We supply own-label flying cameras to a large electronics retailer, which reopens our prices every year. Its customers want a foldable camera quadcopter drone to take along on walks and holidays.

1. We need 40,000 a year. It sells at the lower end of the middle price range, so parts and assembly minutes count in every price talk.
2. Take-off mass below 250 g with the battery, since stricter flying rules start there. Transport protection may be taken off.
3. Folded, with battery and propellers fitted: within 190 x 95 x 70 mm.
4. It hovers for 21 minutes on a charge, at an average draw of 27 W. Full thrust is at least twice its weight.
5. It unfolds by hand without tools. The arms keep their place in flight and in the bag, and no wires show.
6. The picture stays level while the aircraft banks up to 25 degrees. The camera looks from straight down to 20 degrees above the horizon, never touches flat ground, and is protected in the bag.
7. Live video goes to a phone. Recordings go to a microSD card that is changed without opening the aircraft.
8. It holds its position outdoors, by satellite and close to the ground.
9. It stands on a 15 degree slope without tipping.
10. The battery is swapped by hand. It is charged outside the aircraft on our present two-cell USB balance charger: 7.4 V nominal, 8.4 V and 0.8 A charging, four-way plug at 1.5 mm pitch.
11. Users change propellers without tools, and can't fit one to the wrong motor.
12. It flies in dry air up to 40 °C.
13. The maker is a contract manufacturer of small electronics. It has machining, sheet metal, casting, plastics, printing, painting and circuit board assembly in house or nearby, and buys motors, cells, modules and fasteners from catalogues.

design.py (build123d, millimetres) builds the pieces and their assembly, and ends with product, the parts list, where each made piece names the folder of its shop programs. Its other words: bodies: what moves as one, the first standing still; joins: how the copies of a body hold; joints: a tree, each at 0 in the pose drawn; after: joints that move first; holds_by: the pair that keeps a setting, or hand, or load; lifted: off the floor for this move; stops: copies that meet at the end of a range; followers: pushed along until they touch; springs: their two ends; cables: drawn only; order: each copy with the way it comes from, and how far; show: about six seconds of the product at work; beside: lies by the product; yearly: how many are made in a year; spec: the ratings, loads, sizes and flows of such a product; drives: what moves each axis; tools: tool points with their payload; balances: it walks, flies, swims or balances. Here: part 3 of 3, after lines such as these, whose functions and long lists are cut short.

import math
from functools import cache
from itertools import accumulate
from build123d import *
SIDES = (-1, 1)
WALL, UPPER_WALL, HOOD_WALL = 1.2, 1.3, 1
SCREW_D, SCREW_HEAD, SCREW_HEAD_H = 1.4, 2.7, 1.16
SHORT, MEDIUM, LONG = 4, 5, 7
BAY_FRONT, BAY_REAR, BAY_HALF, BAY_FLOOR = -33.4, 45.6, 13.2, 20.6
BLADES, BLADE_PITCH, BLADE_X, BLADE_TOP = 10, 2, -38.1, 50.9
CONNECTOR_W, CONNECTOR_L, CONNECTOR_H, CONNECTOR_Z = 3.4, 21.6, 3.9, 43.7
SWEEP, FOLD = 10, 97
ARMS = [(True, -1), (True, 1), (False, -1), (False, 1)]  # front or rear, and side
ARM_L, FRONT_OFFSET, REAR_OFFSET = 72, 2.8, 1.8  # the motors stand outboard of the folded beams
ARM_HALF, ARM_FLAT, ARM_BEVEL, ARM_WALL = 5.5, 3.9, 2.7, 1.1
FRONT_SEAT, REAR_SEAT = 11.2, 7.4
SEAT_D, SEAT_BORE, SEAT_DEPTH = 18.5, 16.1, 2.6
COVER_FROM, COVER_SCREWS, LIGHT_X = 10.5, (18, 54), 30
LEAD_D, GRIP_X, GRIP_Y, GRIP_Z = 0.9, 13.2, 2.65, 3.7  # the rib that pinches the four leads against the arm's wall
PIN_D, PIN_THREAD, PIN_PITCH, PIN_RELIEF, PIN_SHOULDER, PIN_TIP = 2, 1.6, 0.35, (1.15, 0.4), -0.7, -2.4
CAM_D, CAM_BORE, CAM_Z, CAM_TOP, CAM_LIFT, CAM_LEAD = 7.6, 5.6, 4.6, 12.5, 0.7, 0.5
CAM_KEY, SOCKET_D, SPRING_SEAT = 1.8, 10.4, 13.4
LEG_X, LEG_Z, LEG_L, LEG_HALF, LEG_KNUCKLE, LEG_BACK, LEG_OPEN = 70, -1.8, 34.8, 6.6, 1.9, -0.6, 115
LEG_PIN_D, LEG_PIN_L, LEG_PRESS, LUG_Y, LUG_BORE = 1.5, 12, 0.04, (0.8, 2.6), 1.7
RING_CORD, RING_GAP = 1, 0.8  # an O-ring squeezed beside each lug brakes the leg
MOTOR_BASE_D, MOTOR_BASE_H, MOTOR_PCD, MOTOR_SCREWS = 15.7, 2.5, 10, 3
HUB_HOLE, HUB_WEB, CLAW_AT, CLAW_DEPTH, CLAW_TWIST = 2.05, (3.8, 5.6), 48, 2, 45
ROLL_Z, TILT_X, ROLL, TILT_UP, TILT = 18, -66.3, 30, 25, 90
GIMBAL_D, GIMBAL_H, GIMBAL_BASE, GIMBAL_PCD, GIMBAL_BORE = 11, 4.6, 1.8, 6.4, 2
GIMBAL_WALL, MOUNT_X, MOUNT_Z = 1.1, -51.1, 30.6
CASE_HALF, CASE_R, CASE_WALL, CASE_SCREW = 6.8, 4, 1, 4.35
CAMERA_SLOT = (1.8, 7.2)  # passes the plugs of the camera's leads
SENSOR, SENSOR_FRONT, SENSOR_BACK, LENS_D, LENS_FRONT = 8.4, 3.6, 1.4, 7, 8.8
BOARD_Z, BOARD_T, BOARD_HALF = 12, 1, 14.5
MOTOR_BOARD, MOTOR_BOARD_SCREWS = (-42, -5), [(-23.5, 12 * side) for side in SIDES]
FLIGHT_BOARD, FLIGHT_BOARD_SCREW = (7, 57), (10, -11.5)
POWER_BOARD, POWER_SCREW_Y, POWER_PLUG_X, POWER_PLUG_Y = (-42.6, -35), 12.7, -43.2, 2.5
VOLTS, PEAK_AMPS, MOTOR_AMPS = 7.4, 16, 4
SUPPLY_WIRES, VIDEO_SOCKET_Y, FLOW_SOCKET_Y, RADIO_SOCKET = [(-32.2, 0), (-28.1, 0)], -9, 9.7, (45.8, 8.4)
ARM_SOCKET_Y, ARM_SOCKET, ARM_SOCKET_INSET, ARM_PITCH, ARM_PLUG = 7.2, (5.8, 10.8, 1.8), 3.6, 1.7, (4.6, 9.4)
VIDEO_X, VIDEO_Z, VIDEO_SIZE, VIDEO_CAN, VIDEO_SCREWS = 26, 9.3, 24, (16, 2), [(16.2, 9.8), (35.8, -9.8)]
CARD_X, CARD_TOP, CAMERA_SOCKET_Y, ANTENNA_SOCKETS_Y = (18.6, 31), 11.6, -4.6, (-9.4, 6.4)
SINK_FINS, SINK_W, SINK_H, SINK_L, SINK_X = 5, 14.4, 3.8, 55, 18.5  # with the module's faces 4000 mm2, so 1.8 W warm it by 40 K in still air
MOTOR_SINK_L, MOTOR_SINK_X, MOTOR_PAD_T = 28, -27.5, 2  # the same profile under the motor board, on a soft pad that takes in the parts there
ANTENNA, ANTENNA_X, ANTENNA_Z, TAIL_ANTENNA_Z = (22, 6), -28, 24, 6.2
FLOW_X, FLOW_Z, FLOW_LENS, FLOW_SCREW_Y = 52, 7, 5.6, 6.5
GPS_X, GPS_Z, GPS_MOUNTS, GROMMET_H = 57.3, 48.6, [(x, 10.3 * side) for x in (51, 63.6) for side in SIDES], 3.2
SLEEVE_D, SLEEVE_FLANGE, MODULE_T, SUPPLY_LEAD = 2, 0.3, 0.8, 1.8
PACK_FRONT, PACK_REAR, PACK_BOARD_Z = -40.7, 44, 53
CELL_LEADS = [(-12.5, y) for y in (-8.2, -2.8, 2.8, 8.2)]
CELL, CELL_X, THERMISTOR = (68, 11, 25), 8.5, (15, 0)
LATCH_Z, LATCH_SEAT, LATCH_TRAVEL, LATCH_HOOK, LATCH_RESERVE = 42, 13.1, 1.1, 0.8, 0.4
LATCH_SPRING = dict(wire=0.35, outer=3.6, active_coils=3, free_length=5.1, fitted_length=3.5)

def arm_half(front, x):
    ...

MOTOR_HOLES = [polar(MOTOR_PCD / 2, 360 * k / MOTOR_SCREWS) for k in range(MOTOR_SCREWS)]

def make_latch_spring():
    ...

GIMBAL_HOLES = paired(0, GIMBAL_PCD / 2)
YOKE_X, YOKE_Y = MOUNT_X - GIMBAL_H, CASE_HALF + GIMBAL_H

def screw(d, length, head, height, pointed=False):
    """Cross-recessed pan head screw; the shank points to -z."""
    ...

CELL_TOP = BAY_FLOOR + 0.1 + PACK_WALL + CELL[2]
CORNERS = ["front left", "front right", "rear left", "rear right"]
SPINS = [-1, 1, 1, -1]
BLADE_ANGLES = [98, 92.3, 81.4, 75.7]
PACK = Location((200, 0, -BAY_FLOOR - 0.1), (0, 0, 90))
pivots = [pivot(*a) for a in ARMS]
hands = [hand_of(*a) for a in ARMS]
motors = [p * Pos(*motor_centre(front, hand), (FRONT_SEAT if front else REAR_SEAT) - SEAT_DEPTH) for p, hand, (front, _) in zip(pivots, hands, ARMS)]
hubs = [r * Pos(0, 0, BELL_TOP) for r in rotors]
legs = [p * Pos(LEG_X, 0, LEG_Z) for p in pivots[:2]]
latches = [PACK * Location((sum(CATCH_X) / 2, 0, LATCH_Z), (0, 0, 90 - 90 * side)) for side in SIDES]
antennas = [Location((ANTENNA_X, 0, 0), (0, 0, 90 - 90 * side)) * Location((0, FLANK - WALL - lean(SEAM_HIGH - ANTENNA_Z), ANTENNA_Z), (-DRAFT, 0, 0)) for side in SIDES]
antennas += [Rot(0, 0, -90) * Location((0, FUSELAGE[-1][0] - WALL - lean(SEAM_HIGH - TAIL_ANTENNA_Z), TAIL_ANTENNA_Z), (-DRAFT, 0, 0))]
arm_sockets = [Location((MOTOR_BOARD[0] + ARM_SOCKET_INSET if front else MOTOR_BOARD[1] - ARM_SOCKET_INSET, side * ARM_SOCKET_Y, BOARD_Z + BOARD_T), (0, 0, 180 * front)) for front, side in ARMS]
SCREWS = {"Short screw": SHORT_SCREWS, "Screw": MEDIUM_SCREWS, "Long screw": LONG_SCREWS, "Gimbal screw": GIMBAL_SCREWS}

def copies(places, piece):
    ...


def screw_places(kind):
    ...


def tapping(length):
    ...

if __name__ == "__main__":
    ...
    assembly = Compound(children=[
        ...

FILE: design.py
        *copies([place * Location((0, LATCH_SEAT, 0), (-90, 0, 0)) for place in latches], make_latch_spring()),  # Latch spring
        *copies(screw_places("Short screw"), tapping(SHORT)),  # Short screw
        *copies(screw_places("Screw"), tapping(MEDIUM)),  # Screw
        *copies(screw_places("Long screw"), tapping(LONG)),  # Long screw
        *copies(screw_places("Gimbal screw"), screw(SCREW_D, 2.5, 2.5, 0.8)),  # Gimbal screw
    ])


# ---------------------------------------------------------------- the product

UP, BELOW, AHEAD, BEHIND, LEFT, RIGHT = [0, 0, 1], [0, 0, -1], [-1, 0, 0], [1, 0, 0], [0, -1, 0], [0, 1, 0]
GREY = "#68696e paint"


def point(frame, x=0, y=0, z=0):
    return [round(v, 3) for v in (frame * Pos(x, y, z)).position]


def heading(frame, x, y, z):
    return [round(v, 5) for v in (frame * Pos(x, y, z)).position - frame.position]


def each(piece, count, first=1):
    return [f"{piece}-{k}" for k in range(first, first + count)]


def screws_of(job):
    for kind, groups in SCREWS.items():
        if job in groups:
            before = list(groups)[:list(groups).index(job)]
            return each(kind, len(groups[job]), 1 + sum(len(groups[g]) for g in before))


def made(name, material="PC-ABS", finish=GREY, **more):
    return {name: {"folder": name.lower().replace(" ", "_"), "material": material, "finish": finish, **more}}


def unit(title, material, finish, grams, **more):
    return {"bought": title, "material": material, "finish": finish, "grams": grams, **more}


def tapped(d, pitch, places, z0, z1):
    return [{"male": False, "d": d, "pitch": pitch, "from": [x, y, z0], "to": [x, y, z1]} for x, y in places]


def put(names, way=UP, travel=30, **more):
    return {"put": [names] if isinstance(names, str) else names, "from": way, "travel": travel, **more}


def lead(d, finish, *corners):
    """A cable along corners (body, point), rounded to a little over three diameters."""
    bodies, points = [c[0] for c in corners], [Vector(*c[1]) for c in corners]
    ways = [(b - a).normalized() for a, b in zip(points, points[1:])]
    marks = [(bodies[0], points[0], ways[0])]
    for body, p, a, b in zip(bodies[1:], points[1:], ways, ways[1:]):
        run = max(3.3 * d * math.tan(math.radians(a.get_angle(b)) / 2), 0.4)
        marks += [(body, p - a * run, a), (body, p + b * run, b)]
    marks.append((bodies[-1], points[-1], ways[-1]))
    return {"d": d, "finish": finish, "through": [[body, [round(v, 2) for v in p], [round(v, 3) for v in way]] for body, p, way in marks]}


def on(body, *points, frame=Location()):
    return [(body, point(frame, *p)) for p in points]


def arm_leads(k):
    """Three phases and the light's twin lead, two by two. They slide through the fuselage's notch into a slack bow as the arm folds."""
    (front, side), body, y = ARMS[k], f"{CORNERS[k]} arm", -hands[k]
    face, level_z, high = (FRONT_SEAT if front else REAR_SEAT) - SEAT_DEPTH, BOARD_Z + BOARD_T + 1.2, BAY_FLOOR - 3
    leads = []
    for outer, upper, pin, lane in ((0, 0, -2, 0), (0, 1, -1, 1), (1, 1, 0, 2), (1, 0, 2, 3)):
        u, v, at_plug = LEAD_D * outer, LEAD_D * upper, side * (ARM_SOCKET_Y + ARM_PITCH * pin)
        inside = lambda x, z, out=0: (x, (GRIP_Y + 0.42 + u + out + arm_half(front, max(x, 0)) - ARM_HALF) * y, z + v)
        if pin == -1:
            way = [(LIGHT_X - 5.5, 0, 4.5), (21.5, 2.2 * y, 4.9)]
        else:
            way = [(ARM_L - 5, (0.45 * pin - 0.6) * y, face + 0.1), (ARM_L - 10, (0.45 * pin - 0.6) * y, face - 0.6), inside(ARM_L - 16, 3.2 + 0.3 * front), inside(38, 3.9 + 0.3 * front), inside(23, 3.9 + 0.3 * front)]
        corners = on(body, *way, inside(16, 2.25), inside(11, 2.25), inside(7.5, 1.1), frame=pivots[k])
        corners += on("frame", inside(-7, 0.3, 0.8), frame=pivots[k])
        if front:
            corners += on("frame", (-44.3 + u, side * (13.6 + u - v), 31.4 + v), (-45.3 + v, side * (11 + lane - v), 24), (-45.3, at_plug, level_z))
        else:
            over = side * (2.6 + lane)
            corners += on("frame", (65.6 - 0.7 * lane, side * (7.4 + lane), 4.3 + v), (65.6 - 0.7 * lane, side * (7.4 + lane), high), (51, over, high), (8, over, high), (1, side * (3.8 + 1.35 * lane), level_z + 0.6), (MOTOR_BOARD[1] + 0.8, at_plug, level_z))
        corners += on("frame", (point(arm_sockets[k], ARM_PLUG[0] / 2)[0], at_plug, level_z))
        leads.append(lead(LEAD_D, "red plastic" if pin == -1 else "black plastic", *corners))
    return leads


def to_flight_board(y, end):
    """From a notch behind the gimbal, low over the motor board, to the gimbal's socket."""
    return on("frame", (-41.5, y, 26), (-41, y, 15.7), (-19, y, 15.7), (-10, end, 15.7), (0, end, 15.7), (3.5, end, 14.6), (FLIGHT_BOARD[0] + 1, end, 14.6))


def camera_loop(z, y, notch_z):
    """Out through the cover's slot on the tilt axis, and in a hanging loop to the left notch."""
    x = TILT_X - CAMERA_SLOT[0] / 2
    return on("camera", (x, -SENSOR / 2, ROLL_Z + z), (x, y - 4, ROLL_Z + z)) + on("frame", (-54.5 - z, y - 4, 11 + z), (-53 - z, y, notch_z))


def supply_lead(side, x, y):
    """From the XT30 plug to the motor board, with a loop under the bay that lets the top be lifted 60 mm."""
    z, plug = BAY_FLOOR - 2.4, (POWER_PLUG_X, side * POWER_PLUG_Y)
    return on("frame", (*plug, CONNECTOR_Z - BOARD_T), (*plug, z), (-28, side * 13.3, z), (-6.5, side * 13.3, z), (-6.5, side * 1.2, z), (x + 5, side * 1.2, z), (x, y, BOARD_Z + BOARD_T))


MOTOR = "brushless outrunner motor 1503, 2000 KV, 2S, 4 A, shaft 2, bayonet bell keyed for its hand, two ball bearings, fine-stranded 24 AWG FEP leads"
GIMBAL_MOTOR = "brushless gimbal motor 0802, 11 x 4.6, 7.4 V 0.3 A, hollow shaft, with bearings and Hall sensor"
CAMERA = "4K camera module, 1/3 inch sensor, M7 lens, with I2C inertial sensor and plugged micro-coaxial lead, 3.3 V 0.5 W"
VIDEO = "video encoder and 5 GHz Wi-Fi module with push-push microSD socket, 24 x 24, 5 V 1.8 W"
FLOW = "optical flow camera module, 3.3 V 0.1 W"
GPS = "GPS receiver module with compass and 15 mm patch antenna, 3.3 V 0.15 W"
GROMMET = "vibration grommet 4 x 3.2 with flanged brass sleeve, for a 3 mm hole"
CONNECTOR = "blade battery connector, 10 ways at 2 mm, 5 A a blade"

bells = [f"{'Anticlockwise' if spin > 0 else 'Clockwise'} bell-{SPINS[:k + 1].count(spin)}" for k, spin in enumerate(SPINS)]
propellers = [name.replace("bell", "propeller") for name in bells]
beams, covers = ([f"{name.capitalize()} {piece}-1" for name in CORNERS] for piece in ("arm", "cover"))
stators = [[f"Motor base-{k + 1}", f"Motor stator-{k + 1}", *each("Motor bearing", 2, 2 * k + 1)] for k in range(4)]
cups = [[bells[k], f"Motor shaft-{k + 1}", f"Motor magnets-{k + 1}"] for k in range(4)]
motor_screws = [each("Motor screw", MOTOR_SCREWS, MOTOR_SCREWS * k + 1) for k in range(4)]
# the turn that lays each propeller along its folded arm, parallel to the flank
stowed = [round((hand * FOLD - angle + 90) % 180 - 90, 1) for hand, angle in zip(hands, BLADE_ANGLES)]


def arm_steps(k):
    n, name = k + 1, CORNERS[k]
    leg = [put(f"Leg-{n}", BELOW, 12), put(each("Friction ring", 2, 2 * k + 1), BELOW, 8), put(f"Leg pin-{n}", heading(pivots[k], 0, 1, 0), 16)] if ARMS[k][0] else []
    return [
        {"group": f"{name} cover", "steps": [{"put": [covers[k]]}, put(f"Light lens-{n}", UP, 8), put(f"Light board-{n}", UP, 8)]},
        {"group": f"{name} arm", "steps": [{"put": [beams[k]]}, put(stators[k] + cups[k], UP, 12), put(motor_screws[k], BELOW, 14),
                                           put(f"@{name} cover", BELOW, 12), put(screws_of(f"{name} cover"), BELOW, 10), *leg]},
    ]


def propeller_steps(k):
    n, twist = k + 1, {"at": point(hubs[k]), "axis": UP, "angle": SPINS[k] * CLAW_TWIST}
    return [
        {"group": f"{CORNERS[k]} propeller", "steps": [{"put": [propellers[k]]}, put(f"Hub cap-{n}", UP, 6), put(f"Hub spring-{n}", BELOW, 8)]},
        put(f"@{CORNERS[k]} propeller", UP, 16, turn=twist),
    ]


def spinning(turns):
    return {f"{name} rotor": 360 * turns * spin + rest for name, spin, rest in zip(CORNERS, SPINS, stowed)}


product = {
    "name": "Folding GPS camera quadcopter",
    "yearly": 40000,
    "pieces": {
        **made("Lower shell", "ABS"), **made("Upper shell", "ABS"), **made("Nose hood", "ABS"),
        **made("Camera guard", "PC", "#3a342c clear"),
        **made("Label", "PET", "#48494c plastic"),
        **{k: v for name in CORNERS for piece in ("arm", "cover") for k, v in made(f"{name.capitalize()} {piece}", "PA6-GF30").items()},
        **made("Leg", "PA6-GF30"),
        **made("Light lens", "PC", "clear"),
        **made("Hinge pin", "cold-heading steel C10C", "zinc steel", threads=[{"male": True, "d": PIN_THREAD, "pitch": PIN_PITCH, "from": [0, 0, PIN_SHOULDER - PIN_RELIEF[1]], "to": [0, 0, PIN_TIP]}]),
        **made("Hinge cam", "acetal (POM)", "white plastic"),
        **made("Hinge spring", "spring steel", "steel"),
        **made("Clockwise propeller", "PA6-GF30", "#1e1e20 plastic"),
        **made("Anticlockwise propeller", "PA6-GF30", "#1e1e20 plastic"),
        **made("Hub cap", "PA6-GF30", "#1e1e20 plastic"),
        **made("Hub spring", "stainless steel 304", "stainless steel"),
        **made("Gimbal mount", finish="black plastic"), **made("Gimbal yoke", finish="black plastic"),
        **made("Camera case", finish="#3c3d40 plastic"), **made("Camera cover", finish="#3c3d40 plastic"),
        **made("Motor board", "FR4", "black plastic"), **made("Flight board", "FR4", "green plastic"), **made("Power board", "FR4", "green plastic"),
        **made("Light board", "FR4", "white plastic"), **made("Battery board", "FR4", "green plastic"),
        **made("Heat sink", "aluminium 6063-T6", "black anodised"), **made("Motor board sink", "aluminium 6063-T6", "black anodised"),
        **made("Battery case", "PC-ABS V0"), **made("Battery lid", "PC-ABS V0"),
        **made("Battery latch", "acetal (POM)", "#3c3d40 plastic"),
        **made("Latch spring", "stainless steel 304", "stainless steel"),
        "Motor base": unit(MOTOR, "aluminium", "black anodised", 1.1, threads=tapped(1.6, 0.35, MOTOR_HOLES, 0, MOTOR_BASE_H)),
        "Motor stator": unit(MOTOR, "copper on silicon steel", "#6b3418 paint", 3.6),
        "Motor bearing": unit(MOTOR, "steel", "steel", 0.2),
        "Motor shaft": unit(MOTOR, "stainless steel", "stainless steel", 0.5),
        "Motor magnets": unit(MOTOR, "neodymium on steel", "blackened steel", 1.8),
        "Clockwise bell": unit(MOTOR, "aluminium", "aluminium", 1.3),
        "Anticlockwise bell": unit(MOTOR, "aluminium", "aluminium", 1.3),
        "Gimbal stator": unit(GIMBAL_MOTOR, "aluminium and copper", "black anodised", 1.2, threads=tapped(SCREW_D, 0.3, GIMBAL_HOLES, 0, 2.2)),
        "Gimbal rotor": unit(GIMBAL_MOTOR, "aluminium and neodymium", "grey anodised", 1, threads=tapped(SCREW_D, 0.3, GIMBAL_HOLES, GIMBAL_H, 2.9)),
        "Camera module": unit(CAMERA, "plastic", "black plastic", 1.6),
        "Camera lens": unit(CAMERA, "glass", "#18243c plastic", 0.1),
        "Damper": unit("gimbal damper ball 5.5 x 5, for 3 mm holes", "silicone", "#c8c8c8 rubber", 0.1),
        "Grommet": unit(GROMMET, "silicone", "black rubber", 0.03),
        "Grommet sleeve": unit(GROMMET, "brass", "brass", 0.06),
        "Video module": unit(VIDEO, "FR4", "#1c4a8c plastic", 2.2),
        "Video shield": unit(VIDEO, "nickel silver", "nickel", 1.2),
        "Antenna": unit("self-adhesive strip antenna 22 x 6, 2.4 and 5 GHz, with coaxial lead and U.FL plug", "polyimide", "black plastic", 0.2),
        "Flow module": unit(FLOW, "FR4", "green plastic", 0.4),
        "Flow lens": unit(FLOW, "plastic", "black plastic", 0.3),
        "GPS module": unit(GPS, "FR4", "black plastic", 1.8),
        "GPS patch": unit(GPS, "ceramic", "#d9b48f plastic", 3.6),
        "Connector body": unit(CONNECTOR, "nylon", "#2a2018 plastic", 0.3),
        "Connector blade": unit(CONNECTOR, "brass", "gold", 0.06),
        "Motor socket": unit("wire-to-board header, top mating, 5 ways at 1.7 mm, 4 A (Hirose DF65)", "LCP and copper alloy", "black plastic", 0.1),
        "Motor plug": unit("keyed crimp housing, top mating, 5 ways at 1.7 mm, 4 A with 24 AWG (Hirose DF65)", "LCP and copper alloy", "white plastic", 0.1),
        "Battery socket": unit("blade battery socket, 10 ways at 2 mm, 5 A a contact", "nylon and brass", "black plastic", 0.8),
        "Cell": unit("lithium polymer pouch cell 112568, 3.7 V, 1600 mAh, 15 C, leads", "lithium polymer", "aluminium", 33),
        "Gap pad": unit("self-adhesive thermal gap pad 8 x 8", "silicone", "#8a93a0 rubber", 0.9),
        "Motor board pad": unit(f"insulating thermal gap pad {MOTOR_SINK_L} x {SINK_W} x {MOTOR_PAD_T}, 2 W/m K, adhesive on both faces", "silicone", "#8a93a0 rubber", 1.8),
        "Rear foot": {"bought": "FOOT 8x1.5", "finish": "black rubber"},
        "Front foot": {"bought": "FOOT 10x4", "finish": "black rubber"},
        "Hinge nut": {"bought": f"ISO4032 M{PIN_THREAD}"},  # fitted with thread locker
        "Leg pin": unit(f"pin {LEG_PIN_D} x {LEG_PIN_L}, straight knurl at one end", "stainless steel", "stainless steel", 0.17),
        "Friction ring": {"bought": f"ORING {LEG_PIN_D}x{RING_CORD}"},
        "Motor screw": {"bought": "ISO7045 M1.6x3"},  # bought with a locking patch
        "Short screw": {"bought": f"TAPPING {SCREW_D}x{SHORT}"},
        "Screw": {"bought": f"TAPPING {SCREW_D}x{MEDIUM}"},
        "Long screw": {"bought": f"TAPPING {SCREW_D}x{LONG}"},
        "Gimbal screw": unit("precision pan head screw M1.4 x 2.5, cross recess, locking patch", "steel", "blackened steel", 0.05,
                             threads=[{"male": True, "d": SCREW_D, "pitch": 0.3, "from": [0, 0, 0], "to": [0, 0, -2.5]}]),
    },
    "bodies": {
        "frame": ["Lower shell-1"],
        **{f"{name} arm": [beams[k], covers[k], f"Light lens-{k + 1}", f"Light board-{k + 1}", *stators[k], *motor_screws[k], *screws_of(f"{name} cover")] for k, name in enumerate(CORNERS)},
        **{f"{name} rotor": [*cups[k], propellers[k], f"Hub cap-{k + 1}", f"Hub spring-{k + 1}"] for k, name in enumerate(CORNERS)},
        **{f"{name} cam": [f"Hinge cam-{k + 1}"] for k, name in enumerate(CORNERS)},
        **{f"{name} leg": [f"Leg-{k + 1}", f"Leg pin-{k + 1}", *each("Friction ring", 2, 2 * k + 1)] for k, name in enumerate(CORNERS[:2])},
        "yoke": ["Gimbal yoke-1", "Gimbal rotor-1", "Gimbal stator-2", *screws_of("roll rotor"), *screws_of("tilt stator")],
        "camera": ["Camera case-1", "Camera cover-1", "Camera module-1", "Camera lens-1", "Gimbal rotor-2", *screws_of("tilt rotor"), *screws_of("camera")],
        "left latch": ["Battery latch-1"],
        "right latch": ["Battery latch-2"],
    },
    "joins": [
        ["Camera guard-1", "Lower shell-1", "snap"],
        ["Label-1", "Upper shell-1", "glue"],
        *[[name, "Lower shell-1", "glue"] for name in ["Front foot-1", *each("Rear foot", 2), *each("Antenna", 3)]],
        *[[f"Leg pin-{n}", f"Leg-{n}", "press"] for n in (1, 2)],
        *[[f"Light lens-{k + 1}", covers[k], "glue"] for k in range(4)],
        *[[f"Light board-{n}", f"Light lens-{n}", "glue"] for n in range(1, 5)],
        *[[f"Hub cap-{k + 1}", propellers[k], "weld"] for k in range(4)],  # ultrasonic; the cap is drawn standing on its energy director, 0.3 above where the weld leaves it
        *[[f"Hub spring-{k + 1}", propellers[k], "press"] for k in range(4)],  # its end coil grips the seat, so it stays in a propeller that is taken off
        *[[propellers[k], bells[k], "snap"] for k in range(4)],  # a sprung bayonet: pressed down 0.4, twisted and let rise
        *[[name, holder, "snap"] for name in each("Damper", 4) for holder in ("Lower shell-1", "Gimbal mount-1")],  # rubber, pulled through its holes
        *[[name, "GPS module-1", "snap"] for name in each("Grommet", 4)],  # rubber, pulled through its holes
        ["Camera module-1", "Camera case-1", "glue"],
        ["Heat sink-1", "Video shield-1", "glue"],
        *[["Motor board pad-1", name, "glue"] for name in ("Motor board-1", "Motor board sink-1")],
        *[[name, "Power board-1", "solder"] for name in each("Connector blade", BLADES)],
        *[[name, "Motor board-1", "solder"] for name in each("Motor socket", 4)],
        *[[f"Motor plug-{n}", f"Motor socket-{n}", "press"] for n in range(1, 5)],
        ["Battery socket-1", "Battery board-1", "solder"],
        *[[name, "Battery case-1", "glue"] for name in each("Cell", 2)],  # double-sided tape
        ["Gap pad-1", "Cell-1", "glue"],
        ["Battery lid-1", "Battery case-1", "weld"],  # ultrasonic; the lid is drawn standing on its ridge, 0.3 above where the weld leaves it
    ],
    "joints": [
        *[{"name": f"{name} fold", "type": "hinge", "on": "frame", "moves": f"{name} arm", "at": point(pivots[k]), "axis": [0, 0, -hands[k]], "range": [0, FOLD],
           "after": {f"{name} rotor": stowed[k]}, "holds_by": [f"Hinge cam-{k + 1}", beams[k]]} for k, name in enumerate(CORNERS)],
        *[{"name": f"{name} cam", "type": "slide", "on": "frame", "moves": f"{name} cam", "at": point(pivots[k], z=CAM_Z), "axis": UP, "range": [0, SPRING_SEAT - CAM_TOP]} for k, name in enumerate(CORNERS)],
        *[{"name": f"{name} rotor", "type": "hinge", "on": f"{name} arm", "moves": f"{name} rotor", "at": point(motors[k]), "axis": UP} for k, name in enumerate(CORNERS)],
        *[{"name": f"{name} leg", "type": "hinge", "on": f"{name} arm", "moves": f"{name} leg", "at": point(legs[k]), "axis": heading(legs[k], 0, -1, 0), "range": [0, LEG_OPEN],
           "holds_by": [f"Friction ring-{2 * k + 1}", covers[k]], "lifted": True} for k, name in enumerate(CORNERS[:2])],
        {"name": "camera roll", "type": "hinge", "on": "frame", "moves": "yoke", "at": [YOKE_X, 0, ROLL_Z], "axis": BEHIND, "range": [-ROLL, ROLL]},
        {"name": "camera tilt", "type": "hinge", "on": "yoke", "moves": "camera", "at": [TILT_X, CASE_HALF, ROLL_Z], "axis": LEFT, "range": [-TILT_UP, TILT]},
        *[{"name": name, "type": "slide", "on": "frame", "moves": name, "at": point(place, y=16), "axis": heading(place, 0, -1, 0), "range": [0, LATCH_TRAVEL]} for name, place in zip(("left latch", "right latch"), latches)],
    ],
    "stops": [
        *[{"joint": f"{name} fold", "at": end, "between": [beams[k], "Lower shell-1"]} for k, name in enumerate(CORNERS) for end in (0, FOLD)],
        *[{"joint": f"{name} leg", "at": LEG_OPEN, "between": [f"Leg-{k + 1}", covers[k]]} for k, name in enumerate(CORNERS[:2])],
        *[{"joint": name, "at": end, "between": [f"Battery latch-{n}", "Battery case-1"]} for n, name in ((1, "left latch"), (2, "right latch")) for end in (0, LATCH_TRAVEL)],
    ],
    "followers": [{"joint": f"{name} cam", "between": [f"Hinge cam-{k + 1}", beams[k]], "toward": -1} for k, name in enumerate(CORNERS)],
    "springs": [
        *[{"copy": f"Hinge spring-{k + 1}", "from": ["frame", point(pivots[k], z=SPRING_SEAT)], "to": [f"{name} cam", point(pivots[k], z=CAM_Z + WALL)]} for k, name in enumerate(CORNERS)],
        *[{"copy": f"Latch spring-{n}", "from": ["frame", point(place, y=LATCH_SEAT)], "to": [name, point(place, y=LATCH_SEAT + LATCH_SPRING["fitted_length"])]}
          for n, name, place in zip((1, 2), ("left latch", "right latch"), latches)],
    ],
    # 2000 rpm/V is 4.8 mN m an ampere. Hovering takes 6,100 rpm, 6 mN m and 1.5 A; full throttle gives 10,200 rpm at 4 A
    # and 1.8 N a rotor, 2.8 times the weight in all. The gimbal's motors drive directly.
    "drives": [
        *[{"joint": f"{name} rotor", "by": [f"Motor stator-{k + 1}", bells[k]], "rated": 0.009, "peak": 0.0175, "speed": 61000} for k, name in enumerate(CORNERS)],
        {"joint": "camera roll", "by": ["Gimbal stator-1", "Gimbal rotor-1"], "rated": 0.0015, "peak": 0.003, "speed": 200},
        {"joint": "camera tilt", "by": ["Gimbal stator-2", "Gimbal rotor-2"], "rated": 0.0015, "peak": 0.003, "speed": 200},
    ],
    "tools": [{"on": "Camera module-1", "at": [TILT_X - LENS_FRONT, 0, ROLL_Z], "payload_kg": 0}],
    "balances": True,
    # Rails
    #   7.4 V, 16 A peak: two cells > battery board (20 A fuse, protector, main switch) > blades > power board > XT30 > two leads > motor board
    #   7.4 V, 0.8 A: motor board > link cable > flight board, which measures it for the low-battery return, and its two gimbal drivers
    #   5 V, 0.5 A: step-down converter on the flight board > video module, which feeds the camera
    #   3.3 V, 0.2 A: a regulator each on the motor and the flight board > controllers, 2.4 GHz radio, both inertial sensors, barometer, GPS, flow camera, Hall sensors
    #   8.4 V, 0.8 A, out of the aircraft: a USB balance charger, which doesn't fly and is left out > the pack's socket (plus and middle tap, each fused; minus; thermistor) > cells
    # Each rotor: its controller and three half bridges on the motor board, by the arm's three black leads; the controller ramps the throttle, so that 4 A is the peak,
    # and eases it toward hovering when the thermistor beside the half bridges passes 105 °C.
    # Each arm light: the red lead on the same plug. The arm's crimped contacts are threaded first, and then pushed into the plug.
    # Roll and tilt: their drivers and Hall inputs on the flight board, by the two gimbal leads; the camera's inertial sensor by a third on the same plug.
    # The battery's button cuts all drives, and so does the hand controller by the radio.
    "cables": [
        *[cable for k in range(4) for cable in arm_leads(k)],
        *[lead(SUPPLY_LEAD, colour, *supply_lead(side, *pad)) for colour, side, pad in zip(("black silicone", "red silicone"), SIDES, SUPPLY_WIRES)],
        lead(1.2, "white silicone", *on("frame", (MOTOR_BOARD[1] - 1, 0, BOARD_Z - 1.4), (FLIGHT_BOARD[0] + 1, 0, BOARD_Z - 1.4))),
        lead(0.8, "black silicone", *on("frame", (MOUNT_X - 1, 4, ROLL_Z + 3.8), (MOUNT_X - 0.8, 6.2, 26)), *to_flight_board(6.2, 1.2)),
        # the tilt motor's lead winds half a turn under the roll motor, which is its slack
        lead(0.8, "black silicone", *on("yoke", (TILT_X + 2.75, YOKE_Y - 0.9, ROLL_Z - 4.8), (-61, 10.3, 11.4), (-53.5, 9.6, 11.4)),
             *on("frame", (-53.5, 3.5, 8.8), (-53.5, -4.5, 9.3), (-53.2, -8, 15), (-51.6, -6.1, 26)), *to_flight_board(-6.1, 0)),
        lead(0.7, "black silicone", *camera_loop(1.2, -7.2, 26), *to_flight_board(-7.2, -1.2)),
        lead(1.3, "grey silicone", *camera_loop(-0.3, -8.7, 24.6),
             *on("frame", (-44, -8.7, 24.6), (-45.2, -0.5, 17.5), (-45.2, -0.5, 8.2), (-45.2, -9.3, 8.2), (-13, -9.3, 8.2), (-4, -5.6, 8.2), (6.5, -5.6, 8.2), (11.5, -5.6, 10.8), (VIDEO_X - VIDEO_SIZE / 2 + 1, -5.6, 10.8))),
        *[lead(0.8, "grey silicone", *on("frame", (ANTENNA_X - ANTENNA[0] / 2 + 1, side * 15.5, ANTENNA_Z), (-43.3, side * 15.3, ANTENNA_Z), (-43.3, side * 14, 7), (-30, side * 8.2, 7), (6, side * 8.2, 7),
                                         (11, (side * 8.2 + y) / 2, 10.8), (VIDEO_X - VIDEO_SIZE / 2 + 0.8, y, 10.8))) for side, y in zip(SIDES, ANTENNA_SOCKETS_Y)],
        lead(0.8, "grey silicone", *on("frame", (69.6, 4.5, TAIL_ANTENNA_Z), (69.4, 4.5, 11.5), (61, 5, 16.3), (51.5, 7, 16.3), (RADIO_SOCKET[0] + 1, RADIO_SOCKET[1], 14.8))),
        # the video and the flow lead come round the flight board's rear edge, and are plugged in from above once it is screwed down
        lead(1, "white silicone", *on("frame", (VIDEO_X + VIDEO_SIZE / 2 - 0.4, -3, 10.8), (44, -3, 9.8), (61.6, -3, 9.8), (61.6, VIDEO_SOCKET_Y, 14.6), (FLIGHT_BOARD[1] - 1, VIDEO_SOCKET_Y, 14.6))),
        lead(0.3, "orange plastic", *on("frame", (FLOW_X + 4.5, 5, FLOW_Z + 0.4), (60.5, 5, FLOW_Z + 0.4), (60.5, FLOW_SOCKET_Y, 13.7), (FLIGHT_BOARD[1] - 1, FLOW_SOCKET_Y, 13.7))),
        # the GPS lead lies coiled in the tail, and lets the top be lifted 60 mm
        lead(1.2, "white silicone", *on("frame", (FLIGHT_BOARD[1] - 1, 1.2, 14.6), (67.5, 1.2, 14.6), (67.5, 10, 22.5), (51, 10, 25), (51, -10, 28), (67, -10, 31), (67, 9.5, 33), (54, 9.5, 35), (54, 0, 36.5), (GPS_X + 7, 0, 37.5), (GPS_X + 7, 0, GPS_Z - 4.2))),
        *[lead(SUPPLY_LEAD, colour, *on("frame", (CELL_X - CELL[0] / 2 + 1, y, CELL_TOP), (x, y, PACK_BOARD_Z), frame=PACK)) for (x, y), colour in zip(CELL_LEADS, ["black silicone", "red silicone"] * 2)],
    ],
    "order": [
        {"put": ["Lower shell-1"]},
        put(["Flow module-1", "Flow lens-1"]), put(screws_of("flow")),
        {"group": "video", "steps": [{"put": ["Video module-1", "Video shield-1"]}, put("Heat sink-1", BELOW, 8)]},
        put("@video"), put(screws_of("video")),
        *[{"put": [f"Antenna-{n}"], "path": [heading(place, 0, -4, 0), [0, 0, 25]]} for n, place in enumerate(antennas, 1)],
        {"group": "gimbal", "steps": [
            {"put": ["Camera case-1"]}, put(["Gimbal stator-2", "Gimbal rotor-2"], RIGHT, 10), put(screws_of("tilt rotor"), LEFT, 12),
            put(["Camera module-1", "Camera lens-1"], LEFT, 14), put("Camera cover-1", LEFT, 12), put(screws_of("camera"), LEFT, 14)]},
        {"group": "mount", "steps": [
            {"put": ["Gimbal mount-1"]}, put(each("Damper", 4), UP, 6), put(["Gimbal stator-1", "Gimbal rotor-1"], AHEAD, 22), put(screws_of("roll stator"), BEHIND, 8),
            put("Gimbal yoke-1", AHEAD, 22), put(screws_of("roll rotor"), AHEAD, 22), put("@gimbal", LEFT, 25), put(screws_of("tilt stator"), RIGHT, 8)]},
        put("@mount", BELOW, 40),  # the camera and two antennas are plugged into the video module while it lies open
        {"group": "motor board", "steps": [{"put": ["Motor board-1"]}, put(each("Motor socket", 4), UP, 5), put("Motor board pad-1", BELOW, 8), put("Motor board sink-1", BELOW, 8)]},  # the supply leads are soldered in first, and their tails cut to 1
        put("@motor board", UP, 40), put("Flight board-1", UP, 40), put(screws_of("boards"), UP, 40),
        *[step for k in range(4) for step in arm_steps(k)],
        *[put(f"@{name} arm", UP, 25) for name in CORNERS],
        put(each("Hinge cam", 4), UP, 14), put(each("Hinge spring", 4), UP, 14), put(each("Hinge nut", 4), BELOW, 8), put(each("Hinge pin", 4), UP, 22),
        put(each("Motor plug", 4), UP, 30),
        {"group": "connector", "steps": [{"put": ["Power board-1"]}, put(["Connector body-1", *each("Connector blade", BLADES)], UP, 8)]},
        {"group": "gps", "steps": [{"put": ["GPS module-1", "GPS patch-1"]}, put(each("Grommet", 4) + each("Grommet sleeve", 4), BELOW, 6)]},
        {"group": "top", "steps": [
            {"put": ["Upper shell-1"]}, put("Nose hood-1", UP, 25), put(screws_of("hood"), BELOW, 20),
            put("@connector", BELOW, 35), put(screws_of("power board"), BELOW, 30),
            put("@gps", BELOW, 50), put(screws_of("gps"), BELOW, 45)]},
        put("@top", UP, 40), put(screws_of("bay") + screws_of("deep"), UP, 45), put(screws_of("belly"), BELOW, 20),
        *[step for k in range(4) for step in propeller_steps(k)],
        put(["Front foot-1", *each("Rear foot", 2)], BELOW, 8), put("Label-1", UP, 45), put("Camera guard-1", AHEAD, 35),
        put("Battery case-1", UP, 40), put("Cell-1", UP, 35), put("Cell-2", UP, 35), put("Gap pad-1", UP, 15),
        *[step for n, place in zip((1, 2), latches) for step in (
            {"group": f"latch {n}", "steps": [{"put": [f"Battery latch-{n}"]}, put(f"Latch spring-{n}", heading(place, 0, -1, 0), 6)]}, put(f"@latch {n}", UP, 25))],
        {"group": "battery board", "steps": [{"put": ["Battery board-1"]}, put("Battery socket-1", BELOW, 8)]},
        put("@battery board", UP, 10), put(screws_of("pack"), UP, 10), put("Battery lid-1", UP, 10),
    ],
    "show": [
        {"move": {f"{name} leg": LEG_OPEN for name in CORNERS[:2]}, "seconds": 0.7},
        {"move": {**spinning(4), "camera tilt": TILT}, "seconds": 1.4, "steady": True},
        {"move": {**spinning(7), "camera tilt": 20, "camera roll": ROLL}, "seconds": 1, "steady": True},
        {"move": {**spinning(10), "camera tilt": -TILT_UP, "camera roll": -ROLL}, "seconds": 1, "steady": True},
        {"move": {**{f"{name} leg": 0 for name in CORNERS[:2]}, "camera roll": 0, "camera tilt": 0}, "seconds": 0.6},
        {"move": {f"{name} fold": FOLD for name in CORNERS[2:]}, "seconds": 0.9},
        {"move": {f"{name} fold": FOLD for name in CORNERS[:2]}, "seconds": 0.9},
    ],
    "beside": ["Battery case-1"],
    "spec": {"grams": 266, "volts": VOLTS, "watts": 27, "run_hours": 0.35},
}
